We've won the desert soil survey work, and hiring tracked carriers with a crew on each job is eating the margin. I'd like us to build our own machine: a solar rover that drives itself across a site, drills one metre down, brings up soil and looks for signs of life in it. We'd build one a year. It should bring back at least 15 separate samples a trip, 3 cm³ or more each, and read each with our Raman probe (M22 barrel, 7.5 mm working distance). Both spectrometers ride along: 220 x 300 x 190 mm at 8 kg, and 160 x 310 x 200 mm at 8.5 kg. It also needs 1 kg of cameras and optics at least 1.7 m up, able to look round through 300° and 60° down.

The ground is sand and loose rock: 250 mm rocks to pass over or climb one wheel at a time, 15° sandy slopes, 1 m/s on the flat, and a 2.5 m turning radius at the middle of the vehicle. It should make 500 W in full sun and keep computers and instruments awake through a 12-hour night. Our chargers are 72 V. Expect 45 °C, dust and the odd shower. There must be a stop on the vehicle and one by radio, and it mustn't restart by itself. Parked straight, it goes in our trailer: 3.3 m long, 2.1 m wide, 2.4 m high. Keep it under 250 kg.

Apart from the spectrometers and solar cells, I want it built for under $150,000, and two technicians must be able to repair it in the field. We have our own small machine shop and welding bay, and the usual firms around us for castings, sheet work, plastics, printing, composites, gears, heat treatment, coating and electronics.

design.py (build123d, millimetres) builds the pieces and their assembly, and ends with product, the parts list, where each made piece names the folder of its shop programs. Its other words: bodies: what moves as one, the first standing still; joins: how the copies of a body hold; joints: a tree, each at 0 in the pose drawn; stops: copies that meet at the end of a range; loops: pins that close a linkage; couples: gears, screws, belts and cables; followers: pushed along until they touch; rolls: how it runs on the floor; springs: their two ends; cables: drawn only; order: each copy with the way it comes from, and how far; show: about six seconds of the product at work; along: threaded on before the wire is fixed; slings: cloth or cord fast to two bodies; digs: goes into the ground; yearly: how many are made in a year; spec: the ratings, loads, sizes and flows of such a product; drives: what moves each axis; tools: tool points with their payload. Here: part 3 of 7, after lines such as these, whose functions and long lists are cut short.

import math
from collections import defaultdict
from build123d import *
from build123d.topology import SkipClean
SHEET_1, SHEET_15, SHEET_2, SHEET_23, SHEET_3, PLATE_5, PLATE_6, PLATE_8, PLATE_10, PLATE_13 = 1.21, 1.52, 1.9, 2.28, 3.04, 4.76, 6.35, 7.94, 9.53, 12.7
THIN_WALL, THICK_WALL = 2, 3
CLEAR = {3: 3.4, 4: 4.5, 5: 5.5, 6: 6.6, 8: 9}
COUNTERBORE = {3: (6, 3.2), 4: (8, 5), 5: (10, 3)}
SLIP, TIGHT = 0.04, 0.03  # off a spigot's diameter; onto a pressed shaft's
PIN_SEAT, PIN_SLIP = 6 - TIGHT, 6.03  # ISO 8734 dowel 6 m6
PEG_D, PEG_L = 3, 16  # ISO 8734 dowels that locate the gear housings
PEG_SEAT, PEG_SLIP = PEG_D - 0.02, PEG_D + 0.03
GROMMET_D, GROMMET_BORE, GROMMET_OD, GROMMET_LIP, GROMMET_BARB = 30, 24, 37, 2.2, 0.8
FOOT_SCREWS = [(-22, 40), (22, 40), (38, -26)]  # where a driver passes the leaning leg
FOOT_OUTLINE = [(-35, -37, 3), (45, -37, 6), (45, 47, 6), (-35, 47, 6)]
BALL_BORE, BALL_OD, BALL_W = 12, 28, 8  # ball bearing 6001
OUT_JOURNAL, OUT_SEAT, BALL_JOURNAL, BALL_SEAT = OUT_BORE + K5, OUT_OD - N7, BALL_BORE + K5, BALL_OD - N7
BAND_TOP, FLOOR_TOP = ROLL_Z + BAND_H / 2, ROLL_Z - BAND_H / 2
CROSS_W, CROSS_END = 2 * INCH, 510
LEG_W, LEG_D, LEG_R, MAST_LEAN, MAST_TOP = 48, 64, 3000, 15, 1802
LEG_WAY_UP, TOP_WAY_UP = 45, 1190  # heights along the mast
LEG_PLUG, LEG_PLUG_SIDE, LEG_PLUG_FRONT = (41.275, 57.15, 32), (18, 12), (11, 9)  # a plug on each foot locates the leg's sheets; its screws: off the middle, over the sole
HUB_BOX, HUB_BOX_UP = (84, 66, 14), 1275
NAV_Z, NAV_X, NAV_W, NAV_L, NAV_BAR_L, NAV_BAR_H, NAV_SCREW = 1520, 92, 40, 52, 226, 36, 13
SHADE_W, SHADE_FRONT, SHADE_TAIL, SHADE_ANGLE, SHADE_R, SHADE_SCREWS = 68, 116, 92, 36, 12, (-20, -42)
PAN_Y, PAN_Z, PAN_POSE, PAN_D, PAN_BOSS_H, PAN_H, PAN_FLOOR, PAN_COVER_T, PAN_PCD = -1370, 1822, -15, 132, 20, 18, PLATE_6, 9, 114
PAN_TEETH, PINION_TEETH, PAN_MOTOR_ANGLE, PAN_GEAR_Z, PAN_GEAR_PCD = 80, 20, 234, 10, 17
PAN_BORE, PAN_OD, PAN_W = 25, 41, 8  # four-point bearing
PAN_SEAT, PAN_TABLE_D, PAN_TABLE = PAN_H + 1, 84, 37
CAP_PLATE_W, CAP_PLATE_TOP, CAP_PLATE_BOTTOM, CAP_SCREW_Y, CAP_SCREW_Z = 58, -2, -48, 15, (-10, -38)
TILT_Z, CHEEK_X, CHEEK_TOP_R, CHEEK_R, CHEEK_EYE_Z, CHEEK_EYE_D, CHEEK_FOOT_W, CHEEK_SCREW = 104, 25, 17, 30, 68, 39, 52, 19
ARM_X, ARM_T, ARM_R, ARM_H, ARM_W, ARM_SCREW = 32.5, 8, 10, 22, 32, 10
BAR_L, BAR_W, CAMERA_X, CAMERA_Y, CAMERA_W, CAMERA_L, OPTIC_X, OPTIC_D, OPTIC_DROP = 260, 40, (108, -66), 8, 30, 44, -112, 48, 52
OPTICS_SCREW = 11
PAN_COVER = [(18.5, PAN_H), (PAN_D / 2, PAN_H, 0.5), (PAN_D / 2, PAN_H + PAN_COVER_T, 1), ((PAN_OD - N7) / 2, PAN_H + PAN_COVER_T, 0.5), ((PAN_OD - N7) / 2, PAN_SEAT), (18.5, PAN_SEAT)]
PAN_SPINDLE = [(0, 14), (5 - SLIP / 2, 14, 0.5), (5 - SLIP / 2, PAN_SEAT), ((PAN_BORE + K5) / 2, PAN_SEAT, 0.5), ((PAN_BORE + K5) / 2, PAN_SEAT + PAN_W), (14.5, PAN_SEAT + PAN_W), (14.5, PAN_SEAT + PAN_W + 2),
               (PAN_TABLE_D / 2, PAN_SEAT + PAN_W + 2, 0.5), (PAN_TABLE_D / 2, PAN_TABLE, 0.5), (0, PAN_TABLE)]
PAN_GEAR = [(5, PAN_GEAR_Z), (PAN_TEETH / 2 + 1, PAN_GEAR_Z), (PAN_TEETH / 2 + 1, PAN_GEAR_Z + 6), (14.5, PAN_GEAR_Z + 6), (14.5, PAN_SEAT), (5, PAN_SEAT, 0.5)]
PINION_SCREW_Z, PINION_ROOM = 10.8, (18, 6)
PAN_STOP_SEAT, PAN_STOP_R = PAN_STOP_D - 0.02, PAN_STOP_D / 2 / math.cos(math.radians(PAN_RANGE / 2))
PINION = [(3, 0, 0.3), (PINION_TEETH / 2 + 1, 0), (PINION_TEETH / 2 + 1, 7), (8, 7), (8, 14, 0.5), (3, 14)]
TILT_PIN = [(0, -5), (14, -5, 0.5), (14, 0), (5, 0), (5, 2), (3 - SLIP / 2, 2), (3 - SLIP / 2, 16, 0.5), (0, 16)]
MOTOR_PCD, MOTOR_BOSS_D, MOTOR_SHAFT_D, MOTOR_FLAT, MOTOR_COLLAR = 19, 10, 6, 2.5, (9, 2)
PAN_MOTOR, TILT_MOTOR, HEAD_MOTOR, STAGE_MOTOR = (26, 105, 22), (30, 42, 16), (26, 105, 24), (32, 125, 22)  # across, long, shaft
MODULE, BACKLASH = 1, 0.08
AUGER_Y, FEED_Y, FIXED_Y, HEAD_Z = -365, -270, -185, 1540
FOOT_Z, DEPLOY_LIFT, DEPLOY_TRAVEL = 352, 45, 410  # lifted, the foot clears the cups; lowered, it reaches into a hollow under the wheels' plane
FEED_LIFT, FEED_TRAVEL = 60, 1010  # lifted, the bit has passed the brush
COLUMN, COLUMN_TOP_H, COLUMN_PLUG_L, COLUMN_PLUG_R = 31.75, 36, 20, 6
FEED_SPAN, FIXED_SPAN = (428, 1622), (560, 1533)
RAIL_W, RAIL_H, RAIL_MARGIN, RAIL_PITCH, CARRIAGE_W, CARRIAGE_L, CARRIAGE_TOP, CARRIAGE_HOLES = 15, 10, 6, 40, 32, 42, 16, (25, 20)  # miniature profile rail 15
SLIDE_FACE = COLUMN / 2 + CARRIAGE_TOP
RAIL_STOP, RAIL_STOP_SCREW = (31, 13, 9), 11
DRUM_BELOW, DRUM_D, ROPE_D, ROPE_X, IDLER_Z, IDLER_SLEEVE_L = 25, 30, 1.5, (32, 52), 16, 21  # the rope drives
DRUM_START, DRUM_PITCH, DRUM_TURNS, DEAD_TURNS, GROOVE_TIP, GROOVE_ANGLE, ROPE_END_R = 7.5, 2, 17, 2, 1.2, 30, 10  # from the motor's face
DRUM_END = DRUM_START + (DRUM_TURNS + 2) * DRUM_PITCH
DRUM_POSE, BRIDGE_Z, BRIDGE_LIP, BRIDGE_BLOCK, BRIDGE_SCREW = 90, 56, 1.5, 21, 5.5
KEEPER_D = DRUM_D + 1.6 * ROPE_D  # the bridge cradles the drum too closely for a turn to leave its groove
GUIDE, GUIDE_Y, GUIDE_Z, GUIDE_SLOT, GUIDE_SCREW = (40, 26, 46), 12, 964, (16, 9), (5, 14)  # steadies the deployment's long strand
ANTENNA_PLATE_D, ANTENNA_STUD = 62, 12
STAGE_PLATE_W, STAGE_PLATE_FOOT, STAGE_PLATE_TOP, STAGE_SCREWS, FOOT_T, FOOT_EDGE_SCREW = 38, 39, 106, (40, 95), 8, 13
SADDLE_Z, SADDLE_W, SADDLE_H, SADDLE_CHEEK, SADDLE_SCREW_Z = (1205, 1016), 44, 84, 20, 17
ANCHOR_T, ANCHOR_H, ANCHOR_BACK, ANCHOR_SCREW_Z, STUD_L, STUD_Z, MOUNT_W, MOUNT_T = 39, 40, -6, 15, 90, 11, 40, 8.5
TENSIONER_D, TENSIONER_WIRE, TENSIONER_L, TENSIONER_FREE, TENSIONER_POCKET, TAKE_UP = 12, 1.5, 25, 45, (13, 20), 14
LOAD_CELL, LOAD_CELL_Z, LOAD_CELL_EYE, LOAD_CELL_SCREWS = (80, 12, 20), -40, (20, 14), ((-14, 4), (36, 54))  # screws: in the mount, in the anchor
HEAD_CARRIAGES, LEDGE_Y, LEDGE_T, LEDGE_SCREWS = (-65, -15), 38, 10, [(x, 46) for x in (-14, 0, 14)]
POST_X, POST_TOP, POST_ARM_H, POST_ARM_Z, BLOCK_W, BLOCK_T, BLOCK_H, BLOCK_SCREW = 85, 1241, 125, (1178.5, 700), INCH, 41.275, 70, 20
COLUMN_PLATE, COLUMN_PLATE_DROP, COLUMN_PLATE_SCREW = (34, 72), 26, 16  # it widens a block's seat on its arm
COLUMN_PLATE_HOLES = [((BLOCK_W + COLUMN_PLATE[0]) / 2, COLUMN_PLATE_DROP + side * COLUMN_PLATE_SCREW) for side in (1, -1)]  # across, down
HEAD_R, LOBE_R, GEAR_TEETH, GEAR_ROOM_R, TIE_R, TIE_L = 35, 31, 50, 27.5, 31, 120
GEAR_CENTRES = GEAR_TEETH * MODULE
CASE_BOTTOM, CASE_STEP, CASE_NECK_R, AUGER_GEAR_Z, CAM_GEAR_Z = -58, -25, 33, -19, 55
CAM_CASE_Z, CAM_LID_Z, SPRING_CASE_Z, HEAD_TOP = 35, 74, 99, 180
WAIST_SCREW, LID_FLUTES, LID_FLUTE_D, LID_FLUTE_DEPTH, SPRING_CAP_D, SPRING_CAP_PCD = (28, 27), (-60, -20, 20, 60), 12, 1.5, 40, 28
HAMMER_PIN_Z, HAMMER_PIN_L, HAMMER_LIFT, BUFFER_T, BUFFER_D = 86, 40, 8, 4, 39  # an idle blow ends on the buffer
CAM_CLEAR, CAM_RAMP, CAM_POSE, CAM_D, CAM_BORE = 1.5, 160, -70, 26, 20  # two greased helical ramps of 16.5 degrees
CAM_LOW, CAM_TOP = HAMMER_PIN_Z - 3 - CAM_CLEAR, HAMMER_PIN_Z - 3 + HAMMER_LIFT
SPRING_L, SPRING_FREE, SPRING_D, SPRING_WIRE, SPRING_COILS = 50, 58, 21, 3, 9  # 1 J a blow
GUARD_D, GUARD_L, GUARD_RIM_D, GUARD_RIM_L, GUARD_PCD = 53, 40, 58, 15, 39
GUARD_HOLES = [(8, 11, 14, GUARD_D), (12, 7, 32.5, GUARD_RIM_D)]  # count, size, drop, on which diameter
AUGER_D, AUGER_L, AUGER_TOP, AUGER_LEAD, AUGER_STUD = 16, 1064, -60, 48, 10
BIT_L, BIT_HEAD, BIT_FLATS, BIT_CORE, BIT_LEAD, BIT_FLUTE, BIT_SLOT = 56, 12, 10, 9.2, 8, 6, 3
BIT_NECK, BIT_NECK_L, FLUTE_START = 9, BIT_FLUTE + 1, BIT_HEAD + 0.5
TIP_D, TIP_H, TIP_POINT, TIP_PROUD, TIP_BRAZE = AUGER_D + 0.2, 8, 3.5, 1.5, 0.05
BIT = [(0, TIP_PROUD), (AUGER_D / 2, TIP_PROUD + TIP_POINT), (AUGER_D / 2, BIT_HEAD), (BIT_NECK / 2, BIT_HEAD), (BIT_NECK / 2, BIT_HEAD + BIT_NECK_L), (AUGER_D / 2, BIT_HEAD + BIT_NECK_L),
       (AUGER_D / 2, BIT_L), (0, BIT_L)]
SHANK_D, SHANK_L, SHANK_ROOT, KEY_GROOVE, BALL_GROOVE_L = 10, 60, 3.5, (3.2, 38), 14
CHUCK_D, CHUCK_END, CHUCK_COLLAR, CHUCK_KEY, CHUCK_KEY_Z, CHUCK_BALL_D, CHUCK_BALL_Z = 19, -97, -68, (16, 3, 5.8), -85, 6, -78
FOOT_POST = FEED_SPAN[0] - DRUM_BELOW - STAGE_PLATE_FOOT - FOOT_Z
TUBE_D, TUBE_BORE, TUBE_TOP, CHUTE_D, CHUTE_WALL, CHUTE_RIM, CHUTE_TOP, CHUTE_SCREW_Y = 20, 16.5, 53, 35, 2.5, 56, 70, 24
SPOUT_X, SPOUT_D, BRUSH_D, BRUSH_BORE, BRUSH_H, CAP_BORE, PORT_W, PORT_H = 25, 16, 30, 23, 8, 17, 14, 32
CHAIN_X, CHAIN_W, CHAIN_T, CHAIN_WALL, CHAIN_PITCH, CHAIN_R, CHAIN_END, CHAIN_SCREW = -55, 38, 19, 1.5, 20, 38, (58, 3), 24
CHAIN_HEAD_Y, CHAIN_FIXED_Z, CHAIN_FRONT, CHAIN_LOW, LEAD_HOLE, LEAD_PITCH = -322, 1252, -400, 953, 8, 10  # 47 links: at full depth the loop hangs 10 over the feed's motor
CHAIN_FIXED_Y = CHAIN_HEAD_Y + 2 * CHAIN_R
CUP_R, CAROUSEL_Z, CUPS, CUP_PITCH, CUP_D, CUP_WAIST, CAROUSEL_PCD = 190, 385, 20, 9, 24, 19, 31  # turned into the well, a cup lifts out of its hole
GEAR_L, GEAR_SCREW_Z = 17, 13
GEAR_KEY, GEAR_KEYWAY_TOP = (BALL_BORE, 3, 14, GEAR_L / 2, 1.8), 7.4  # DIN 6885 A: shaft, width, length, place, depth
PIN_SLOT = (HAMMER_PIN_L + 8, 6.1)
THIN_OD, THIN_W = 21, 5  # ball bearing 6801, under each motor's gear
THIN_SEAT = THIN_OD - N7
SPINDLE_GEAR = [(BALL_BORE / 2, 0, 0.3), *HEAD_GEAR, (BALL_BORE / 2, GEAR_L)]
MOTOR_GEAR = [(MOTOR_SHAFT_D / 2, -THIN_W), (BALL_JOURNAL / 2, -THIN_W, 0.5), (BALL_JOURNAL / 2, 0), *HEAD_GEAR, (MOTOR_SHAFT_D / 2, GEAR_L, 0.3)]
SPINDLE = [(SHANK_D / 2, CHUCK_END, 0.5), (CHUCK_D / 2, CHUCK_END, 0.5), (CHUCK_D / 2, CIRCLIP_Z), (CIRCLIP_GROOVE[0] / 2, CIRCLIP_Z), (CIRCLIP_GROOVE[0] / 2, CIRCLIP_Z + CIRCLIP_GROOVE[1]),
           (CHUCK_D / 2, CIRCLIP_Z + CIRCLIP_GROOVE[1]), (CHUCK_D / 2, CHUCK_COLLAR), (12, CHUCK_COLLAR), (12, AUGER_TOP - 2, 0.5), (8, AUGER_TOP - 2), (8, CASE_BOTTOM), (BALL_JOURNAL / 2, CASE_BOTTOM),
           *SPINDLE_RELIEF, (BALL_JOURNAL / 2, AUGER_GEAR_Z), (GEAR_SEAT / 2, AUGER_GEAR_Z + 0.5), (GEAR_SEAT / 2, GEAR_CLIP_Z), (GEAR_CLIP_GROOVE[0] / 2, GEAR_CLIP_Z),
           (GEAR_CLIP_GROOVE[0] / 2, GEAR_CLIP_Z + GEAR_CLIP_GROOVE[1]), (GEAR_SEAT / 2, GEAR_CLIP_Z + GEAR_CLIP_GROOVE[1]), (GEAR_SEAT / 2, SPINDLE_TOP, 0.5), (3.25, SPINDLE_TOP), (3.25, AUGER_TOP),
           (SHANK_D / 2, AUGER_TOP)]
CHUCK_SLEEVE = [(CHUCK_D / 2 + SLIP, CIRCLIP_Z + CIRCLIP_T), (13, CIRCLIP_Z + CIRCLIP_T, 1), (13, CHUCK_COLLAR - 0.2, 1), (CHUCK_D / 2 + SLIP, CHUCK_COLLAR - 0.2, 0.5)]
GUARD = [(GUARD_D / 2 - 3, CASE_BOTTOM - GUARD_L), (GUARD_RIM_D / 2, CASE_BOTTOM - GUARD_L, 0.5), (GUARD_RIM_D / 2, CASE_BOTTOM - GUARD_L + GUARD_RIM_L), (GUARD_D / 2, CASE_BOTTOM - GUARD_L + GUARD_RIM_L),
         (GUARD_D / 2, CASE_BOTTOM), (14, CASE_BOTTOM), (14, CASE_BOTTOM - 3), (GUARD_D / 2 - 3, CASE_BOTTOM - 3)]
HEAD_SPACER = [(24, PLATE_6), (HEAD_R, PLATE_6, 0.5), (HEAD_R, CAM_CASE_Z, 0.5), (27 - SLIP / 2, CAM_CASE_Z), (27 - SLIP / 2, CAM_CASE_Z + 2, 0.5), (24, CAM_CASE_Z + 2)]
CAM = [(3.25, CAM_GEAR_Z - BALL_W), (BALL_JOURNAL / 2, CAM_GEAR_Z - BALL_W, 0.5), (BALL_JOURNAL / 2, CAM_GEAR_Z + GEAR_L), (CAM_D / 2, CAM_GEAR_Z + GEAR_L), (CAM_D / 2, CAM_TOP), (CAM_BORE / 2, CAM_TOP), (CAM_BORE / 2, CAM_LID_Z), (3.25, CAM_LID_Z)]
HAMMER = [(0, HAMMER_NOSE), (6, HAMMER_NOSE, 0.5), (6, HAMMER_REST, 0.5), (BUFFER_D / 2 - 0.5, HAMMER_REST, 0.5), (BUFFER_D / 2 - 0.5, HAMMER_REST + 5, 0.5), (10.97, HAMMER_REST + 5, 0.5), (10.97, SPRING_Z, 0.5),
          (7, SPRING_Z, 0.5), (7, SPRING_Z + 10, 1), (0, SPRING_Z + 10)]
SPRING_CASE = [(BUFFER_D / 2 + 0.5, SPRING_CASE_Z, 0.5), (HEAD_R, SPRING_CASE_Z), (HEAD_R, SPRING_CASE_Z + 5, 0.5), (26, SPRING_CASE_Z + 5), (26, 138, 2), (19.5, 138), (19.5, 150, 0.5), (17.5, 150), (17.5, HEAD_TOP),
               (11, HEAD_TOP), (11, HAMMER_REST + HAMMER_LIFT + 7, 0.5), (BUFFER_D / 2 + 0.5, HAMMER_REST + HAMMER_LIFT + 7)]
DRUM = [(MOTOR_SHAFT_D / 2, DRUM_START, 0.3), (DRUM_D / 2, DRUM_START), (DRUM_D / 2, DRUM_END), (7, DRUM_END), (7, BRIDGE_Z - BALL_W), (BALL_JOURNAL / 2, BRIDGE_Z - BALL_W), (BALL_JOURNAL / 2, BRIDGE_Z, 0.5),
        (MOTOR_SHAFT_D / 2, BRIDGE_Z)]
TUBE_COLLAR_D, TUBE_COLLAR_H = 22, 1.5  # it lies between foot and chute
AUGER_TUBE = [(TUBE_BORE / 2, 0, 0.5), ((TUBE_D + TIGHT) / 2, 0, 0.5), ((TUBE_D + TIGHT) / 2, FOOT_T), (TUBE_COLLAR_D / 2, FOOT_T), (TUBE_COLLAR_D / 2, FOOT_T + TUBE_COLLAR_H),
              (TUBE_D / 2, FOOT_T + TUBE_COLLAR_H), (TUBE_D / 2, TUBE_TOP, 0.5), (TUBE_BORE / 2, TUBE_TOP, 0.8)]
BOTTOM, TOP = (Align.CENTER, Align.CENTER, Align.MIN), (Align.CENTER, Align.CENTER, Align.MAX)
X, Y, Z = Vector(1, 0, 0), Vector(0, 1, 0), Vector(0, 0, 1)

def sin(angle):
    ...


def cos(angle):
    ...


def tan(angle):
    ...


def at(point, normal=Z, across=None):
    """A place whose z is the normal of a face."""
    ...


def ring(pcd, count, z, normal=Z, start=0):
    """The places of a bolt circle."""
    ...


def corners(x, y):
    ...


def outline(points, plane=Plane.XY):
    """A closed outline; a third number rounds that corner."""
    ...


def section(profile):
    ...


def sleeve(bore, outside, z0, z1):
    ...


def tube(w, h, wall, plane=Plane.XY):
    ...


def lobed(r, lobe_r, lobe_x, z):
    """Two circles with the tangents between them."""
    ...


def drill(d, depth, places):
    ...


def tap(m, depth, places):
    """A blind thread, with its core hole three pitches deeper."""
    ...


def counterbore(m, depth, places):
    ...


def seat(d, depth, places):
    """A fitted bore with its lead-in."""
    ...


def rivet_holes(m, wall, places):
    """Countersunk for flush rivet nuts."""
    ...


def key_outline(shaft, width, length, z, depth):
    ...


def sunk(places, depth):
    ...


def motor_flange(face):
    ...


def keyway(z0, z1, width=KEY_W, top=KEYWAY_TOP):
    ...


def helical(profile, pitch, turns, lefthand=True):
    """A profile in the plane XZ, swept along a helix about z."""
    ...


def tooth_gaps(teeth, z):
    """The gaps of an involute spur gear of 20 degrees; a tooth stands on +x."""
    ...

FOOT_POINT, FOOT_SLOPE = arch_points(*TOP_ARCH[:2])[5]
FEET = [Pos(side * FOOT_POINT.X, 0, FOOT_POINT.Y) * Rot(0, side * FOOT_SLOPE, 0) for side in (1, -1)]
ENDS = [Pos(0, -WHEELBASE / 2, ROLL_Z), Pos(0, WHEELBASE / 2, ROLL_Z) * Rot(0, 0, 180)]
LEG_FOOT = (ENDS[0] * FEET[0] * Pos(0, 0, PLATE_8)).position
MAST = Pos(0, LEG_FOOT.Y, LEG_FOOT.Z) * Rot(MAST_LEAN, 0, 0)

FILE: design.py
MAST_L, NAV_L_UP = (MAST_TOP - LEG_FOOT.Z) / cos(MAST_LEAN), (NAV_Z - LEG_FOOT.Z) / cos(MAST_LEAN)
LEG_SPLAY = math.degrees(math.acos(1 - (LEG_FOOT.X - LEG_W / 2) / LEG_R))  # at the foot
LEG_CENTRE = Vector(LEG_W / 2 + LEG_R, 0, LEG_R * sin(LEG_SPLAY))  # of the legs' arc, in the mast's axes
SOLE = Plane(MAST.inverse() * ENDS[0] * FEET[0] * Pos(0, 0, PLATE_8))
CROWN = Plane(Z * MAST_L, z_dir=(0, sin(MAST_LEAN), cos(MAST_LEAN)))


def on_leg(up, outward=0, y=0):
    """A place on the left leg, so far up the mast; z points outward."""
    angle = math.degrees(math.asin(max(LEG_CENTRE.Z - up, 0) / LEG_R))
    way = Vector(cos(angle), 0, sin(angle))
    return at(Vector(LEG_CENTRE.X - LEG_R * cos(angle), y, up) + way * outward, way, Y)


NAV_LEG_X = on_leg(NAV_L_UP).position.X
PLUG = at(on_leg(0).position, (-sin(LEG_SPLAY), 0, cos(LEG_SPLAY)), Plane(on_leg(0)).z_dir)  # z runs up the left leg
PLUG_SOLE = Plane(PLUG.inverse() * SOLE.location)
CAP_Y = LEG_FOOT.Y - (MAST_TOP - LEG_FOOT.Z) * tan(MAST_LEAN) - PAN_Y
CAP_HALF_W = LEG_W
CAP_SCREWS = [(CAP_Y + side * CAP_SCREW_Y - (z + PAN_BOSS_H) * tan(MAST_LEAN), z) for z in CAP_SCREW_Z for side in (-1, 1)]
HEAD = Pos(0, PAN_Y, PAN_Z)
PAN_MOTOR_AT = Rot(0, 0, PAN_MOTOR_ANGLE) * Pos((PAN_TEETH + PINION_TEETH) * MODULE / 2, 0, 0)


def plug_screws(w, d):
    """In the outer and in the front face of a box that stands on the left leg's sole."""
    sole = lambda x, y: -PLUG_SOLE.z_dir.dot(Vector(x, y)) / PLUG_SOLE.z_dir.Z
    (across, side_up), (along, front_up) = LEG_PLUG_SIDE, LEG_PLUG_FRONT
    return ([at((w / 2, y, sole(LEG_PLUG[0] / 2, y) + side_up), X) for y in (-across, across)],
            [at((x, -d / 2, sole(x, -LEG_PLUG[1] / 2) + front_up), -Y) for x in (-along, along)])


LEG_SIDE_SCREWS, LEG_FRONT_SCREWS = ([PLUG * p for p in places] for places in plug_screws(LEG_W, LEG_D))


def leg_band(inner, outer, y):
    """The face between two of the left leg's curves, longer than the leg at both ends."""
    with BuildSketch(Plane.XZ.offset(-y)) as band:
        with BuildLine():
            curves = [[(p.X, p.Z) for p in (on_leg(up, outward).position for up in (-LEG_D, MAST_L / 2, LEG_CENTRE.Z, MAST_L + LEG_D))] for outward in (inner, outer)]
            for curve in curves:
                ThreePointArc(*curve[:3])
                Line(*curve[2:])
            Line(curves[0][0], curves[1][0])
            Line(curves[0][3], curves[1][3])
        make_face()
    return band.sketch


def square_cut(plane, faces, normal, keep):
    """Ends a sheet with a square edge that just touches the plane; faces are two points that lie across the sheet."""
    along = (plane.z_dir - normal * plane.z_dir.dot(normal)).normalized()
    ends = [p + along * (plane.origin - p).dot(plane.z_dir) / along.dot(plane.z_dir) for p in faces]
    split(bisect_by=Plane((max if keep == Keep.TOP else min)(ends, key=along.dot), z_dir=along), keep=keep)


def leg_plate(y):
    with BuildPart() as plate:
        extrude(leg_band(-LEG_W / 2, LEG_W / 2, y), SHEET_3, dir=Y)
        square_cut(SOLE, (Y * y, Y * (y + SHEET_3)), Y, Keep.TOP)
        square_cut(CROWN, (Y * y, Y * (y + SHEET_3)), Y, Keep.BOTTOM)
    return plate.part


def make_leg_front():
    with BuildPart() as plate:
        add(leg_plate(-LEG_D / 2))
        drill(CLEAR[4], SHEET_3, LEG_FRONT_SCREWS)
    return plate.part


def make_leg_back():
    with BuildPart() as plate:
        add(leg_plate(LEG_D / 2 - SHEET_3))
        drill(GROMMET_D, SHEET_3, [at(on_leg(TOP_WAY_UP, y=LEG_D / 2).position, Y)])
        for m, up in ((5, NAV_L_UP), (4, HUB_BOX_UP)):  # from both sides, for either leg
            rivet_holes(m, SHEET_3 / 2, [at(on_leg(up, y=LEG_D / 2).position, Y), at(on_leg(up, y=LEG_D / 2 - SHEET_3).position, -Y)])
    return plate.part


def leg_strip(outward):
    """A rolled side of the left leg, whose outer face lies so far from its middle."""
    sole_up = outward * -tan(LEG_SPLAY + FOOT_SLOPE) * cos(LEG_SPLAY)
    faces = lambda up: [on_leg(up, outward - t).position for t in (0, SHEET_3)]
    with BuildPart() as strip:
        extrude(leg_band(outward - SHEET_3, outward, 0), LEG_D / 2 - SHEET_3, both=True)
        square_cut(SOLE, faces(sole_up), Plane(on_leg(sole_up)).z_dir, Keep.TOP)
        square_cut(CROWN, faces(MAST_L), X, Keep.BOTTOM)
        if outward > 0:
            rivet_holes(4, SHEET_3, [MAST.inverse() * HEAD * at((CAP_HALF_W, *p), X) for p in CAP_SCREWS[2:]])
            drill(CLEAR[4], 2 * SHEET_3, sunk(LEG_SIDE_SCREWS, -1))
        else:
            drill(GROMMET_D, 2 * SHEET_3, [on_leg(LEG_WAY_UP, outward + 1)])
    return strip.part


def mirrored(part):
    with BuildPart() as other:
        add(part)
        mirror(about=Plane.YZ, mode=Mode.REPLACE)
    return other.part


def make_left_outer_strip():
    return leg_strip(LEG_W / 2)


def make_left_inner_strip():
    return leg_strip(SHEET_3 - LEG_W / 2)


def make_right_outer_strip():
    return mirrored(make_left_outer_strip())


def make_right_inner_strip():
    return mirrored(make_left_inner_strip())


def make_mast_foot():
    with BuildPart() as foot:
        extrude(outline(FOOT_OUTLINE), PLATE_8)
        drill(CLEAR[6], PLATE_8, [Pos(*p, PLATE_8) for p in FOOT_SCREWS])
    return foot.part


def make_left_leg_plug():
    w, d, top = LEG_PLUG
    with BuildPart() as block:
        Box(w, d, 2 * top)
        split(bisect_by=PLUG_SOLE)
        for places in plug_screws(w, d):
            tap(4, 8, places)
    return block.part


def make_right_leg_plug():
    return mirrored(make_left_leg_plug())


NAV_SCREWS = [(side * NAV_X + dx, 0) for side in (1, -1) for dx in (-NAV_SCREW, NAV_SCREW)]


def make_navigation_bar():
    with BuildPart() as bar:
        with BuildSketch():
            RectangleRounded(NAV_BAR_L, NAV_BAR_H, 5)
        extrude(amount=-PLATE_5)
        drill(CLEAR[5], PLATE_5, [(side * NAV_LEG_X, 0) for side in (1, -1)])
        drill(CLEAR[4], PLATE_5, NAV_SCREWS)
        drill(12, PLATE_5, [(side * NAV_X, 0) for side in (1, -1)])
    return bar.part


def make_sunshade():
    t, way, up = SHEET_15, Vector(cos(SHADE_ANGLE), sin(SHADE_ANGLE)), Vector(-sin(SHADE_ANGLE), cos(SHADE_ANGLE))
    tail = way * SHADE_TAIL
    with BuildPart() as shade:
        fold = [(-SHADE_FRONT, 0), (0, 0, 2 * t), (tail.X, tail.Y), (tail.X + up.X * t, tail.Y + up.Y * t), (-t * tan(SHADE_ANGLE / 2), t, t), (-SHADE_FRONT, t)]
        extrude(outline(fold, Plane.YZ), SHADE_W / 2, both=True)
        fillet(shade.edges().filter_by(Axis.Z).group_by(Axis.Y)[0], SHADE_R)
        drill(CLEAR[3], t, [Pos(0, y, t) for y in SHADE_SCREWS])
    return shade.part


def make_cap_plate():
    lean = lambda z: CAP_Y - (z + PAN_BOSS_H) * tan(MAST_LEAN)
    with BuildPart() as plate:
        extrude(outline([(lean(z) + side * CAP_PLATE_W / 2, z, 2) for z, side in ((CAP_PLATE_BOTTOM, -1), (CAP_PLATE_BOTTOM, 1), (CAP_PLATE_TOP, 1), (CAP_PLATE_TOP, -1))]), SHEET_3)
        drill(CLEAR[4], SHEET_3, [Pos(*p, SHEET_3) for p in CAP_SCREWS])
    return plate.part


PAN_COVER_START = PAN_MOTOR_ANGLE + 45
PAN_PEGS = ring(PAN_PCD, 2, PAN_H, start=PAN_MOTOR_ANGLE + 90)
PAN_STOP, GEAR_STOP = Pos(0, PAN_STOP_R, PAN_FLOOR), Rot(0, 0, -PAN_MOTOR_ANGLE + PAN_POSE) * Pos(0, -PAN_STOP_R, PAN_GEAR_Z)  # in the housing, and in the gear's own axes


def make_pan_housing():
    with BuildPart() as housing:
        Cylinder(PAN_D / 2, PAN_H, align=BOTTOM)
        with BuildSketch():
            with Locations((0, CAP_Y)):
                RectangleRounded(2 * CAP_HALF_W, LEG_D / cos(MAST_LEAN), 7)
        extrude(amount=-PAN_BOSS_H)
        drill(PAN_TEETH * MODULE + 5, PAN_H - PAN_FLOOR, [Pos(0, 0, PAN_H)])
        drill(28, PAN_H - PAN_FLOOR, [PAN_MOTOR_AT * Pos(0, 0, PAN_H)])
        motor_flange(PAN_MOTOR_AT)
        tap(3, 8, ring(PAN_PCD, 4, PAN_H, start=PAN_COVER_START))
        drill(PEG_SEAT, PEG_L - PAN_COVER_T + 2, PAN_PEGS)
        drill(PAN_STOP_SEAT, PAN_FLOOR, [PAN_STOP])
        tap(4, 9, [at((side * CAP_HALF_W, *p), X * side) for side in (1, -1) for p in CAP_SCREWS[:2]])
    return housing.part


def make_pan_cover():
    with BuildPart() as cover:
        revolve(section(PAN_COVER), Axis.Z)
        counterbore(3, PAN_COVER_T, ring(PAN_PCD, 4, PAN_H + PAN_COVER_T, start=PAN_COVER_START))
        drill(*PINION_ROOM, [PAN_MOTOR_AT * at(Z * PAN_H, -Z)])
        drill(PEG_SLIP, PAN_COVER_T, sunk(PAN_PEGS, -PAN_COVER_T))
    return cover.part


CHEEK_SCREWS = [at((x, y, PAN_SEAT + PAN_W + 2), -Z) for x, y in corners(CHEEK_X + PLATE_6 / 2, CHEEK_SCREW)]
PAN_GEAR_START = PAN_MOTOR_ANGLE - PAN_POSE


def make_pan_spindle():
    with BuildPart() as spindle:
        revolve(section(PAN_SPINDLE), Axis.Z)
        tap(3, 8, ring(PAN_GEAR_PCD, 3, PAN_SEAT, -Z, PAN_GEAR_START))
        counterbore(3, 8, CHEEK_SCREWS)
    return spindle.part


def make_pan_gear():
    with BuildPart() as gear:
        revolve(section(PAN_GEAR), Axis.Z)
        extrude(tooth_gaps(PAN_TEETH, PAN_GEAR_Z), 6, dir=Z, mode=Mode.SUBTRACT)
        drill(CLEAR[3], PAN_SEAT - PAN_GEAR_Z, ring(PAN_GEAR_PCD, 3, PAN_SEAT))
        drill(PAN_STOP_SEAT, 6, sunk([GEAR_STOP], -6))
    return gear.part


def make_pan_pinion():
    with BuildPart() as pinion:
        revolve(section(PINION), Axis.Z)
        extrude(tooth_gaps(PINION_TEETH, 0), 7, dir=Z, mode=Mode.SUBTRACT)
        drill(3, 8, [at((8, 0, PINION_SCREW_Z), X)])
    return pinion.part


def make_tilt_cheek():
    """Lies with the tilt axis along z and its foot toward +x."""
    eye, foot = TILT_Z - CHEEK_EYE_Z, TILT_Z - PAN_TABLE
    with BuildPart() as cheek:
        extrude(lobed(CHEEK_TOP_R, CHEEK_R, eye, 0), PLATE_6)
        extrude(outline([(eye, -CHEEK_R), (foot, -CHEEK_FOOT_W / 2), (foot, CHEEK_FOOT_W / 2), (eye, CHEEK_R)]), PLATE_6)
        drill(CHEEK_EYE_D, PLATE_6, [Pos(eye, 0, PLATE_6)])
        motor_flange(Pos())
        tap(3, 8, [at((foot, side * CHEEK_SCREW, PLATE_6 / 2), X) for side in (1, -1)])
    return cheek.part


def make_tilt_pin():
    with BuildPart() as pin:
        revolve(section(TILT_PIN), Axis.Z)
        drill(3, 5, ring(MOTOR_PCD, 3, 0, start=90))
    return pin.part


def make_tilt_arm():
    with BuildPart() as arm:
        with BuildSketch():
            Circle(ARM_R)
            Polygon((0, -ARM_R), (0, ARM_R), (-ARM_H + 8, ARM_W / 2), (-ARM_H, ARM_W / 2), (-ARM_H, -ARM_W / 2), (-ARM_H + 8, -ARM_W / 2), align=None)
        extrude(amount=ARM_T)
        seat(MOTOR_SHAFT_D, ARM_T, [at((0, 0, 0), -Z)])
        tap(3, 8, [at((-ARM_H, side * ARM_SCREW, ARM_T / 2), -X) for side in (1, -1)])
        drill(4, ARM_R, [at((ARM_R, 0, ARM_T / 2), X)])
    return arm.part


ARM_SCREWS = corners(ARM_X + ARM_T / 2, ARM_SCREW)
OPTICS_SCREWS = [(x, side * OPTICS_SCREW) for x in (*CAMERA_X, OPTIC_X) for side in (1, -1)]


def make_camera_bar():
    with BuildPart() as bar:
        with BuildSketch():
            RectangleRounded(BAR_L, BAR_W, 8)
            SlotOverall(50, 18, mode=Mode.SUBTRACT)
            with Locations((70, 0)):
                SlotOverall(42, 18, mode=Mode.SUBTRACT)
        extrude(amount=PLATE_6)
        drill(CLEAR[3], PLATE_6, [Pos(*p, PLATE_6) for p in ARM_SCREWS + OPTICS_SCREWS])
    return bar.part


# ---------------------------------------------------------------- Drill stages
def rail_screws(span):
    length = span[1] - span[0]
    count = int((length - 8 * RAIL_MARGIN) // RAIL_PITCH) + 1
    return [length / 2 + (k - (count - 1) / 2) * RAIL_PITCH for k in range(count)]


SADDLE_SCREW_Y = COLUMN / 2 - 11


def guide_screws(x, z):
    return [at((x, GUIDE_SCREW[0], z + side * GUIDE_SCREW[1]), X) for side in (1, -1)]


def column_nuts(span):
    """For the stage's plate, and for the saddles or the rope's guide."""
    saddles = [at((side * COLUMN / 2, SADDLE_SCREW_Y, z + dz - span[0]), X * side) for z in SADDLE_Z for dz in (-SADDLE_SCREW_Z, SADDLE_SCREW_Z) for side in (1, -1)]
    return [at((COLUMN / 2, 0, z - DRUM_BELOW), X) for z in STAGE_SCREWS] + (saddles if span is FEED_SPAN else guide_screws(COLUMN / 2, GUIDE_Z - span[0]))


def stop_heights(carriages, reach):
    """The middles of the two stops that end a slide's range."""
    return [max(carriages) - reach[0] + (CARRIAGE_L + RAIL_STOP[2]) / 2, min(carriages) - reach[1] - (CARRIAGE_L + RAIL_STOP[2]) / 2]


def stop_screws(y, heights):
    return [at((side * RAIL_STOP_SCREW, y, z), -Y) for z in heights for side in (1, -1)]


DEPLOY_SLIDE, FEED_SLIDE = (SADDLE_Z, (-DEPLOY_LIFT, DEPLOY_TRAVEL)), ([HEAD_Z + z for z in HEAD_CARRIAGES], (-FEED_LIFT, FEED_TRAVEL))  # carriages, range


def column(span, slide):
    length = span[1] - span[0]
    with BuildPart() as bar:
        extrude(tube(COLUMN, COLUMN, THICK_WALL), length)
        drill(3, THICK_WALL, [at((0, -COLUMN / 2, z), -Y) for z in rail_screws(span)] + stop_screws(-COLUMN / 2, [z - span[0] for z in stop_heights(*slide)]))
        rivet_holes(4, THICK_WALL, column_nuts(span))
        drill(CLEAR[4], THICK_WALL, [at((-COLUMN / 2, 0, length - COLUMN_PLUG_L / 2), -X)])
    return bar.part


def make_fixed_column():
    return column(FIXED_SPAN, DEPLOY_SLIDE)


def make_feed_column():
    return column(FEED_SPAN, FEED_SLIDE)


def make_rail_stop():
    with BuildPart() as stop:
        Box(*RAIL_STOP, align=(Align.CENTER, Align.MAX, Align.CENTER))
        Box(RAIL_W + 0.2, RAIL_H + 0.2, RAIL_STOP[2], align=(Align.CENTER, Align.MAX, Align.CENTER), mode=Mode.SUBTRACT)
        drill(CLEAR[3], RAIL_STOP[1], stop_screws(-RAIL_STOP[1], [0]))
    return stop.part


def make_column_top():
    plug = COLUMN - 2 * THICK_WALL - 0.2
    with BuildPart() as top:
        Box(COLUMN, COLUMN, COLUMN_TOP_H, align=BOTTOM)
        with BuildSketch():
            RectangleRounded(plug, plug, COLUMN_PLUG_R)  # its corners clear the tips of a rail stop's screws
        extrude(amount=-COLUMN_PLUG_L)
        tap(4, 10, [at((-plug / 2, 0, -COLUMN_PLUG_L / 2), -X)])
        tap(6, 11, [at((COLUMN / 2, 0, IDLER_Z), X)])
        tap(6, 8, [Pos(0, 0, COLUMN_TOP_H)])
    return top.part


def make_antenna_plate():
    with BuildPart() as plate:
        Cylinder(ANTENNA_PLATE_D / 2, PLATE_5, align=BOTTOM)
        Hole(CLEAR[6] / 2)
    return plate.part


def make_rope_guide():
    """In the fixed column's axes."""
    with BuildPart() as guide:
        with Locations((COLUMN / 2, GUIDE_Y, 0)):
            Box(*GUIDE, align=(Align.MIN, Align.CENTER, Align.CENTER))
        with BuildSketch():
            with Locations((sum(ROPE_X) / 2, DRUM_D / 2)):
                SlotOverall(*GUIDE_SLOT)
        extrude(amount=GUIDE[2] / 2, both=True, mode=Mode.SUBTRACT)
        drill(CLEAR[4], GUIDE[0], guide_screws(COLUMN / 2 + GUIDE[0], 0))
    return guide.part


BRIDGE_SCREWS = [((BRIDGE_BLOCK + STAGE_PLATE_FOOT) / 2, side * BRIDGE_SCREW) for side in (1, -1)]


def stage_outline(start, r, z):
    """From so far up the column to the plate's foot."""
    half = STAGE_PLATE_W / 2
    return outline([(STAGE_PLATE_FOOT, -half), (STAGE_PLATE_FOOT, half)] + [(start, y, r) if r else (start, y) for y in (half, -half)], Plane.XY.offset(z))


def make_stage_plate():
    """Lies with the motor's axis along z and its foot toward +x."""
    with BuildPart() as plate:
        extrude(stage_outline(-STAGE_PLATE_TOP, 10, 0), PLATE_6)
        extrude(stage_outline(BRIDGE_BLOCK, 0, -PLATE_6), PLATE_6)
        motor_flange(Pos())
        drill(CLEAR[4], PLATE_6, [Pos(-z, 0, PLATE_6) for z in STAGE_SCREWS])
        drill(5, PLATE_13, [Pos(*p, PLATE_6) for p in BRIDGE_SCREWS])
        tap(5, 13, [at((STAGE_PLATE_FOOT, side * FOOT_EDGE_SCREW, 0), X) for side in (1, -1)])
    return plate.part


def make_drum_bridge():
    """Carries the drum's outer end, so that the rope's pull doesn't hang on the motor's shaft, and keeps the ropes in their groove."""
    cheek = BRIDGE_Z - BALL_W - BRIDGE_LIP
    with BuildPart() as bridge:
        extrude(stage_outline(-STAGE_PLATE_W / 2, 15, cheek), BRIDGE_Z - cheek)
        extrude(stage_outline(0, 0, PLATE_6), cheek - PLATE_6)
        drill(KEEPER_D, cheek - PLATE_6, [Pos(0, 0, cheek)])
        drill(BALL_OD - 4, BRIDGE_Z - cheek, [Pos(0, 0, BRIDGE_Z)])
        seat(BALL_SEAT, BALL_W, [Pos(0, 0, BRIDGE_Z)])
        drill(CLEAR[5], BRIDGE_Z - PLATE_6, [Pos(*p, BRIDGE_Z) for p in BRIDGE_SCREWS])
    return bridge.part


def make_rope_drum():
    root, flare = (DRUM_D - ROPE_D) / 2, tan(GROOVE_ANGLE / 2)
    groove = outline([(root + rise, DRUM_START - DRUM_PITCH + side * (GROOVE_TIP / 2 + rise * flare)) for rise, side in ((0, -1), (1, -1), (1, 1), (0, 1))], Plane.XZ)
    turn = helical(groove, DRUM_PITCH, 1)
    with BuildPart() as drum:
        revolve(section(DRUM), Axis.Z)
        keyway(DRUM_START, BRIDGE_Z)
        for z, way in ((DRUM_START, -Z), (DRUM_END, Z)):  # each rope dives to a crimped stop, which lies in a pocket
            drill(5, 7, [at((ROPE_END_R, 0, z), way)])
            drill(2, DRUM_D / 2 - ROPE_END_R, [at(Vector(DRUM_D / 2, 0, z) - way * DRUM_PITCH, X)])
        for k in range(DRUM_TURNS + 4):
            add(Pos(0, 0, k * DRUM_PITCH) * turn, mode=Mode.SUBTRACT, clean=False)
    return drum.part


ANCHOR_SCREW_Y, MOUNT_FRONT = -SLIDE_FACE - MOUNT_T / 2, -SLIDE_FACE - MOUNT_T
STUD_ENDS = [at((x, -DRUM_D / 2, 0), way, Y) for x, way in zip(ROPE_X, (-Z, Z))]  # of the lifting and the pulling rope; z points away from the rope


def cell_screws(end, y, z=0):
    return [at((x, y, z), -Y) for x in LOAD_CELL_SCREWS[end]]


def make_rope_anchor():
    """Screwed to a saddle's side, or by its front to the load cell."""
    inner, outer = SADDLE_W / 2, SADDLE_W / 2 + ANCHOR_T
    with BuildPart() as anchor:
        extrude(outline([(inner, MOUNT_FRONT), (outer, MOUNT_FRONT), (outer, ANCHOR_BACK, 3), (inner + 2.5, ANCHOR_BACK, 3), (inner, 4 - SLIDE_FACE)]), ANCHOR_H / 2, both=True)
        drill(CLEAR[4], ANCHOR_H, sunk(STUD_ENDS, -ANCHOR_H / 2))
        drill(*TENSIONER_POCKET, sunk(STUD_ENDS, -ANCHOR_H / 2))
        drill(CLEAR[4], ANCHOR_T, [at((outer, ANCHOR_SCREW_Y, side * ANCHOR_SCREW_Z), X) for side in (1, -1)])
        tap(5, 10, cell_screws(1, MOUNT_FRONT))
    return anchor.part


def carriage_screws(y, z=0):
    return [at((x, y, z + dz), -Y) for x, dz in corners(CARRIAGE_HOLES[0] / 2, CARRIAGE_HOLES[1] / 2)]


SADDLE_FLOOR = FEED_Y - FIXED_Y + COLUMN / 2


def make_saddle():
    """In the fixed column's axes."""
    depth = -SLIDE_FACE - SADDLE_FLOOR
    with BuildPart() as saddle:
        with Locations((0, -SLIDE_FACE, 0)):
            Box(SADDLE_W, depth + SADDLE_CHEEK, SADDLE_H, align=(Align.CENTER, Align.MAX, Align.CENTER))
        with Locations((0, SADDLE_FLOOR, 0)):
            Box(COLUMN + 0.05, SADDLE_CHEEK, SADDLE_H, align=(Align.CENTER, Align.MAX, Align.CENTER), mode=Mode.SUBTRACT)
        drill(CLEAR[3], depth, carriage_screws(SADDLE_FLOOR))
        drill(6, depth - MOUNT_T, carriage_screws(SADDLE_FLOOR))
        drill(CLEAR[4], SADDLE_W, [at((SADDLE_W / 2, FEED_Y - FIXED_Y + SADDLE_SCREW_Y, side * SADDLE_SCREW_Z), X) for side in (1, -1)])
        drill(20, SADDLE_W, [at((SADDLE_W / 2, SADDLE_FLOOR + depth / 2, side * 27), X) for side in (1, -1)])
        tap(4, 12, [at((SADDLE_W / 2, ANCHOR_SCREW_Y, side * ANCHOR_SCREW_Z), X) for side in (1, -1)])
    return saddle.part


def make_head_mount():
    """In the feed column's axes, at the height of the head's flange; the thrust presses the flange up against the ledge."""
    back, ledge, low, high = -SLIDE_FACE, AUGER_Y - FEED_Y + LEDGE_Y, HEAD_CARRIAGES[0] - 20, PLATE_6 + LEDGE_T
    with BuildPart() as mount:
        extrude(outline([(back, low), (back, high), (ledge, high), (ledge, PLATE_6), (MOUNT_FRONT, PLATE_6), (MOUNT_FRONT, low)], Plane.YZ), MOUNT_W / 2, both=True)
        drill(CLEAR[3], MOUNT_T, [p for z in HEAD_CARRIAGES for p in carriage_screws(MOUNT_FRONT, z)])
        drill(CLEAR[4], LEDGE_T, [Pos(x, AUGER_Y - FEED_Y + y, high) for x, y in LEDGE_SCREWS])
        drill(5, MOUNT_T, cell_screws(0, MOUNT_FRONT, LOAD_CELL_Z))
    return mount.part


FOOT_EDGE_SCREWS = [at((COLUMN / 2, FEED_Y - AUGER_Y + side * FOOT_EDGE_SCREW, 0), -Z) for side in (1, -1)]


def make_drill_foot():
    post, back = (COLUMN / 2, FEED_Y - AUGER_Y), FEED_Y - AUGER_Y + 21
    with BuildPart() as foot:
        extrude(outline([(-22, -32, 16), (40, -32, 20), (40, 32, 30), (post[0] + 11, 60, 30), (post[0] + 11, back, 4), (post[0] - 11, back, 4), (post[0] - 11, 60, 30), (-22, 32, 20)]), FOOT_T)
        with BuildSketch():
            with Locations(post):
                RectangleRounded(22, 2 * (back - post[1]), 4)
        extrude(amount=FOOT_POST)
        seat(TUBE_D, FOOT_T, [Pos(0, 0, FOOT_T)])
        with BuildSketch():  # open to the side, so that the ground doesn't shut the spout
            SlotCenterPoint((SPOUT_X + SPOUT_D, 0), (SPOUT_X, 0), SPOUT_D)
        extrude(amount=FOOT_T, mode=Mode.SUBTRACT)
        drill(4, FOOT_T, [Pos(0, side * CHUTE_SCREW_Y, FOOT_T) for side in (1, -1)])
        drill(CLEAR[5], FOOT_POST, FOOT_EDGE_SCREWS)
        drill(COUNTERBORE[5][0], FOOT_POST - 5, FOOT_EDGE_SCREWS)
    return foot.part


def spoil_port():
    """Cut toward -x, away from the spout."""
    with BuildSketch(Plane.YZ.offset(-TUBE_BORE / 5)) as sketch:
        with Locations((0, FOOT_T + PORT_H / 2)):
            SlotOverall(PORT_H, PORT_W, rotation=90)
    return sketch.sketch


def make_auger_tube():
    with BuildPart() as guide:
        revolve(section(AUGER_TUBE), Axis.Z)
        extrude(spoil_port(), -TUBE_D, mode=Mode.SUBTRACT)
    return guide.part


def funnel(wall, top):
    """The chute's inside, or its outside at so much wall."""
    with BuildPart() as form:
        for x, z, d in ((SPOUT_X, FOOT_T, SPOUT_D), (0, CHUTE_RIM, CHUTE_D)):
            with BuildSketch(Plane((x, 0, z))):
                Circle(d / 2 + wall)
        loft()
        with Locations((0, 0, CHUTE_RIM)):
            Cylinder(CHUTE_D / 2 + wall, top - CHUTE_RIM, align=BOTTOM)
    return form.part


def make_sample_chute():
    with BuildPart() as chute:
        add(funnel(CHUTE_WALL, CHUTE_TOP))
        with BuildSketch(Plane.XY.offset(FOOT_T)):
            Circle(TUBE_D / 2 + CHUTE_WALL)
            SlotCenterToCenter(2 * CHUTE_SCREW_Y, 10, rotation=90)
        extrude(amount=CHUTE_TOP - FOOT_T)
        add(funnel(0, CHUTE_TOP - BRUSH_H - CHUTE_WALL), mode=Mode.SUBTRACT)
        drill(TUBE_D + 0.5, CHUTE_TOP - FOOT_T, [Pos(0, 0, CHUTE_TOP)])
        drill(TUBE_COLLAR_D + 0.5, TUBE_COLLAR_H + 0.1, [at(Z * FOOT_T, -Z)])
        extrude(spoil_port(), -TUBE_D, mode=Mode.SUBTRACT)
        drill(BRUSH_D + 0.5, BRUSH_H, [Pos(0, 0, CHUTE_TOP)])
        drill(CLEAR[4], CHUTE_TOP - FOOT_T, [Pos(0, side * CHUTE_SCREW_Y, CHUTE_TOP) for side in (1, -1)])
    return chute.part


def make_brush_cap():
    """Its bore guides the bit while that is drawn out of the tube."""
    with BuildPart() as cap:
        with BuildSketch():
            Circle(CHUTE_D / 2 + CHUTE_WALL)
            SlotCenterToCenter(2 * CHUTE_SCREW_Y, 10, rotation=90)
            Circle(CAP_BORE / 2, mode=Mode.SUBTRACT)
        extrude(amount=SHEET_15)
        drill(CLEAR[4], SHEET_15, [Pos(0, side * CHUTE_SCREW_Y, SHEET_15) for side in (1, -1)])
    return cap.part

def make_drill_post():
    with BuildPart() as post:
        extrude(tube(COLUMN, CROSS_W, THICK_WALL), POST_TOP - BAND_TOP)
    return post.part


def make_post_cap():
    with BuildPart() as cap:
        with BuildSketch():
            RectangleRounded(COLUMN, CROSS_W, 1)
        extrude(amount=SHEET_3)
    return cap.part


def make_post_arm():
    with BuildPart() as arm:
        extrude(outline([(-COLUMN / 2 - 4, -POST_ARM_H / 2, 6), (POST_X - COLUMN / 2, -POST_ARM_H / 2), (POST_X - COLUMN / 2, POST_ARM_H / 2), (-COLUMN / 2 - 4, POST_ARM_H / 2, 6)]), -PLATE_13)
        drill(CLEAR[6], PLATE_13, [(0, -BLOCK_SCREW), (0, BLOCK_SCREW)])
        drill(6, PLATE_13, [(x, -down) for x, down in COLUMN_PLATE_HOLES])
    return arm.part


def make_column_block():
    with BuildPart() as block:
        Box(BLOCK_W, BLOCK_H, BLOCK_T, align=TOP)
        tap(6, 14, [Pos(0, -BLOCK_SCREW), Pos(0, BLOCK_SCREW)])
    return block.part


def make_column_plate():
    """In a block's axes, with y downward."""
    (w, h), x = COLUMN_PLATE, BLOCK_W / 2
    with BuildPart() as plate:
        extrude(outline([(x, COLUMN_PLATE_DROP - h / 2), (x + w, COLUMN_PLATE_DROP - h / 2, 3), (x + w, COLUMN_PLATE_DROP + h / 2, 3), (x, COLUMN_PLATE_DROP + h / 2)]), -PLATE_5)
        drill(CLEAR[6], PLATE_5, COLUMN_PLATE_HOLES)
    return plate.part


CHAIN_WAYS, CHAIN_SCREWS = [CHAIN_X + k * LEAD_PITCH for k in (-1, 0, 1)], [CHAIN_X + side * CHAIN_SCREW for side in (-1, 1)]
# Corners in y and z. The ends lie two radii apart, and their links pivot both ways: the loop may lean forward, or hang straight
CHAIN_PATH = [(CHAIN_FIXED_Y, CHAIN_FIXED_Z), (CHAIN_FIXED_Y, CHAIN_FIXED_Z - CHAIN_PITCH), (CHAIN_FRONT + 2 * CHAIN_R, CHAIN_LOW), (CHAIN_FRONT, CHAIN_LOW), (CHAIN_HEAD_Y, HEAD_Z - CHAIN_PITCH), (CHAIN_HEAD_Y, HEAD_Z)]


def make_chain_bracket():
    """On the feed column's side."""
    y, left = CHAIN_FIXED_Y - FEED_Y, CHAIN_X - CHAIN_END[0] / 2 - 1
    with BuildPart() as bracket:
        extrude(outline([(left, y - CHAIN_T / 2, 3), (-COLUMN / 2, 2 - COLUMN / 2), (-COLUMN / 2, COLUMN / 2 - 2), (-COLUMN / 2 - 8, y + CHAIN_T / 2, 3), (left, y + CHAIN_T / 2, 3)]), PLATE_10)
        drill(LEAD_HOLE, PLATE_10, [Pos(x, y, PLATE_10) for x in CHAIN_WAYS])
        drill(3, PLATE_10, [Pos(x, y, PLATE_10) for x in CHAIN_SCREWS])
    return bracket.part


# ---------------------------------------------------------------- Drill head and carousel
AUGER_MOTOR = at((GEAR_CENTRES, 0, PLATE_6), -Z, X)
CAM_MOTOR = at((-GEAR_CENTRES, 0, CAM_LID_Z + PLATE_6), -Z, X)


def tie_holes(z):
    return ring(2 * TIE_R, 4, z, start=45)


def peg_holes(z, normal=Z):
    return ring(2 * TIE_R, 2, z, normal, 90)


def waist_screws(hand, z):
    return [Pos(hand * WAIST_SCREW[0], side * WAIST_SCREW[1], z) for side in (1, -1)]


def gear_seat(x, z, bottom):
    """For the bearing under a motor's gear."""
    drill(THIN_OD - 3, z - bottom, [Pos(x, 0, z)])
    seat(THIN_SEAT, THIN_W - 1, [Pos(x, 0, z - 1)])


def make_gear_case():
    with BuildPart() as case:
        extrude(lobed(HEAD_R + 1, LOBE_R, GEAR_CENTRES, CASE_STEP), -CASE_STEP)
        with Locations((0, 0, CASE_STEP)):
            Cylinder(CASE_NECK_R, CASE_STEP - CASE_BOTTOM, align=TOP)
        drill(2 * GEAR_ROOM_R, 1 - AUGER_GEAR_Z, [(0, 0), (GEAR_CENTRES, 0)])
        drill(BALL_OD - 4, -CASE_BOTTOM, [Pos()])
        seat(BALL_SEAT, BALL_W - 1, [Pos(0, 0, AUGER_GEAR_Z - 1)])
        seat(BALL_SEAT, BALL_W, [at(Z * CASE_BOTTOM, -Z)])
        gear_seat(GEAR_CENTRES, AUGER_GEAR_Z, CASE_STEP)
        tap(3, 11, tie_holes(0))
        tap(3, 8, waist_screws(1, 0))
        drill(PEG_SLIP, 7, peg_holes(0))
        tap(3, 7, ring(GUARD_PCD, 3, CASE_BOTTOM, -Z))
    return case.part


def make_head_flange():
    back, left, right = LEDGE_SCREWS[0][1] + 8, CHAIN_X - CHAIN_END[0] / 2 - 1, GEAR_CENTRES + LOBE_R + 1
    with BuildPart() as flange:
        extrude(outline([(-42, -42, 36), (right, -34, 28), (right, 34, 28), (24, back, 6), (left, back, 6), (left, 28, 8), (-42, 10, 12)]), PLATE_6)
        drill(BALL_BORE + 2, PLATE_6, [Pos(0, 0, PLATE_6)])
        drill(CLEAR[3], PLATE_6, tie_holes(PLATE_6) + waist_screws(1, PLATE_6))
        drill(3, PLATE_6, [Pos(x, CHAIN_HEAD_Y - AUGER_Y, PLATE_6) for x in CHAIN_SCREWS])
        drill(PEG_SEAT, PLATE_6, peg_holes(PLATE_6))
        drill(4, PLATE_6, [Pos(*p, PLATE_6) for p in LEDGE_SCREWS])
        drill(LEAD_HOLE, PLATE_6, [Pos(x, CHAIN_HEAD_Y - AUGER_Y, PLATE_6) for x in CHAIN_WAYS])
        motor_flange(AUGER_MOTOR)
    return flange.part


def make_head_spacer():
    with BuildPart() as spacer:
        revolve(section(HEAD_SPACER), Axis.Z)
        drill(CLEAR[3], CAM_CASE_Z - PLATE_6, tie_holes(CAM_CASE_Z))
        drill(PEG_SLIP, 7, peg_holes(PLATE_6, -Z))
    return spacer.part


def make_cam_case():
    with BuildPart() as case:
        extrude(lobed(HEAD_R, LOBE_R, -GEAR_CENTRES, CAM_CASE_Z), CAM_LID_Z - CAM_CASE_Z)
        drill(2 * GEAR_ROOM_R, CAM_LID_Z - CAM_GEAR_Z + 1, [(0, 0, CAM_LID_Z), (-GEAR_CENTRES, 0, CAM_LID_Z)])
        drill(BALL_OD - 4, CAM_LID_Z - CAM_CASE_Z, [Pos(0, 0, CAM_LID_Z)])
        seat(BALL_SEAT, BALL_W - 1, [Pos(0, 0, CAM_GEAR_Z - 1)])
        seat(54, 3, [at(Z * CAM_CASE_Z, -Z)])
        gear_seat(-GEAR_CENTRES, CAM_GEAR_Z, CAM_CASE_Z)
        drill(CLEAR[3], CAM_LID_Z - CAM_CASE_Z, tie_holes(CAM_LID_Z))
        tap(3, 8, waist_screws(-1, CAM_LID_Z))
        drill(PEG_SLIP, PEG_L / 2 + 1, peg_holes(CAM_LID_Z))
    return case.part


def make_cam_lid():
    with BuildPart() as lid:
        extrude(lobed(HEAD_R, LOBE_R, -GEAR_CENTRES, CAM_LID_Z), SPRING_CASE_Z - CAM_LID_Z)
        drill(CAM_D + 1, SPRING_CASE_Z - CAM_LID_Z, [Pos(0, 0, SPRING_CASE_Z)])
        with BuildSketch(Plane.XY.offset(CAM_LOW - 1)):
            SlotOverall(*PIN_SLOT, rotation=90)
        extrude(amount=SPRING_CASE_Z - CAM_LOW + 1, mode=Mode.SUBTRACT)
        drill(HEAD_MOTOR[0] + 1, SPRING_CASE_Z - CAM_LID_Z - PLATE_6, [Pos(-GEAR_CENTRES, 0, SPRING_CASE_Z)])
        motor_flange(CAM_MOTOR)
        drill(CLEAR[3], SPRING_CASE_Z - CAM_LID_Z, tie_holes(SPRING_CASE_Z) + waist_screws(-1, SPRING_CASE_Z))
        drill(PEG_SEAT, SPRING_CASE_Z - CAM_LID_Z, peg_holes(SPRING_CASE_Z))
        drill(LID_FLUTE_D, SPRING_CASE_Z - CAM_LID_Z, [Rot(0, 0, angle) * Pos(HEAD_R + LID_FLUTE_D / 2 - LID_FLUTE_DEPTH, 0, SPRING_CASE_Z) for angle in LID_FLUTES])
    return lid.part


def make_spring_case():
    with BuildPart() as case:
        revolve(section(SPRING_CASE), Axis.Z)
        drill(CLEAR[3], 5, tie_holes(SPRING_CASE_Z + 5))
        drill(PEG_SLIP, 5, peg_holes(SPRING_CASE_Z + 5))
        tap(3, 11, ring(SPRING_CAP_PCD, 4, HEAD_TOP))
    return case.part


def make_spring_cap():
    with BuildPart() as cap:
        Cylinder(SPRING_CAP_D / 2, SHEET_3, align=BOTTOM)
        drill(CLEAR[3], SHEET_3, ring(SPRING_CAP_PCD, 4, SHEET_3))
    return cap.part


def make_chuck_guard():
    with BuildPart() as guard:
        revolve(section(GUARD), Axis.Z)
        drill(CLEAR[3], 3, ring(GUARD_PCD, 3, CASE_BOTTOM))
        for count, d, drop, on_d in GUARD_HOLES:
            drill(d, 8, [Rot(0, 0, k * 360 / count) * at((on_d / 2, 0, CASE_BOTTOM - drop), X) for k in range(count)])
    return guard.part


def head_gear(profile):
    with BuildPart() as gear:
        revolve(section(profile), Axis.Z)
        extrude(tooth_gaps(GEAR_TEETH, 3), 6, dir=Z, mode=Mode.SUBTRACT)
    return gear.part


def make_motor_gear():
    with BuildPart() as gear:
        add(head_gear(MOTOR_GEAR))
        drill(5, 11, [at((11, 0, GEAR_SCREW_Z), X)])
        keyway(-THIN_W, GEAR_L)
    return gear.part


def make_spindle_gear():
    with BuildPart() as gear:
        add(head_gear(SPINDLE_GEAR))
        keyway(0, GEAR_L, GEAR_KEY[1], GEAR_KEYWAY_TOP)
    return gear.part


def key_seat(z):
    """In a 12 mm shaft, for the gear that stands at z."""
    extrude(Pos(0, 0, z) * key_outline(*GEAR_KEY), GEAR_KEY[1], mode=Mode.SUBTRACT)


CHUCK_KEYS = [at((side * (SHANK_ROOT + 0.05), 0, CHUCK_KEY_Z), X * side, Z) for side in (1, -1)]
CHUCK_BALLS = [at((0, side * (SHANK_ROOT + CHUCK_BALL_D / 2), CHUCK_BALL_Z), Y * side) for side in (1, -1)]


def make_auger_spindle():
    with BuildPart() as spindle:
        revolve(section(SPINDLE), Axis.Z)
        key_seat(AUGER_GEAR_Z)
        with BuildSketch(Plane.ZY):
            with Locations((CHUCK_KEY_Z, 0)):
                SlotOverall(*CHUCK_KEY[:2])
        extrude(amount=CHUCK_D, both=True, mode=Mode.SUBTRACT)
        drill(CHUCK_BALL_D + 0.1, CHUCK_D, [at((0, CHUCK_D / 2, CHUCK_BALL_Z), Y)])
    return spindle.part


def make_chuck_key(stock=0):
    length, width, height = CHUCK_KEY
    with BuildPart() as key:
        with BuildSketch():
            SlotOverall(length - 0.3, width + TIGHT + 2 * stock)
        extrude(amount=height)
    return key.part


def make_chuck_sleeve():
    with BuildPart() as collar:
        revolve(section(CHUCK_SLEEVE), Axis.Z)
    return collar.part


def make_sampling_bit():
    flute = outline([(r, FLUTE_START + z) for r, z in ((BIT_CORE / 2, 0), (AUGER_D / 2 + 1, 0), (AUGER_D / 2 + 1, BIT_FLUTE), (BIT_CORE / 2, BIT_FLUTE))], Plane.XZ)
    turn = helical(flute, BIT_LEAD, 1, lefthand=False)
    with BuildPart() as bit:
        revolve(section(BIT), Axis.Z)
        tap(6, AUGER_STUD + 1, [Pos(0, 0, BIT_L)])
        Box(2 * AUGER_D, BIT_SLOT, TIP_H, align=BOTTOM, mode=Mode.SUBTRACT)
        with Locations(*[(0, side * (BIT_FLATS + AUGER_D) / 2) for side in (1, -1)]):
            Box(2 * AUGER_D, AUGER_D, BIT_HEAD, align=BOTTOM, mode=Mode.SUBTRACT)  # two flats let the cuttings past the head
        for k in range(math.ceil((BIT_L - FLUTE_START) / BIT_LEAD)):
            add(Pos(0, 0, k * BIT_LEAD) * turn, mode=Mode.SUBTRACT, clean=False)
    return bit.part


def make_hammer_cam():
    gap = outline([(CAM_BORE / 2 - 1, CAM_LOW), (CAM_D / 2 + 1, CAM_LOW), (CAM_D / 2 + 1, CAM_TOP + 1), (CAM_BORE / 2 - 1, CAM_TOP + 1)], Plane.XZ)
    ramp = helical(gap, (CAM_TOP - CAM_LOW) * 360 / CAM_RAMP, CAM_RAMP / 360)
    with BuildPart() as cam:
        revolve(section(CAM), Axis.Z)
        for start in (Rot(0, 0, CAM_RAMP), Rot(0, 0, CAM_RAMP + 180)):
            revolve(start * gap, Axis.Z, 180 - CAM_RAMP, mode=Mode.SUBTRACT)  # the low land, behind the drop
            add(start * ramp, mode=Mode.SUBTRACT)
        key_seat(CAM_GEAR_Z)
    return cam.part


def make_hammer():
    with BuildPart() as hammer:
        revolve(section(HAMMER), Axis.Z)
        drill(PIN_SEAT, 12, [at((0, 6, HAMMER_PIN_Z), Y)])
    return hammer.part


def make_hammer_spring():
    with BuildPart() as spring:
        revolve(sleeve(SPRING_D - 2 * SPRING_WIRE, SPRING_D, 0, SPRING_L), Axis.Z)
    return spring.part


CUP_PLACES = [Rot(0, 0, (k - (CUPS - 1) / 2) * CUP_PITCH) * Pos(CUP_R, 0, 0) for k in range(CUPS)]
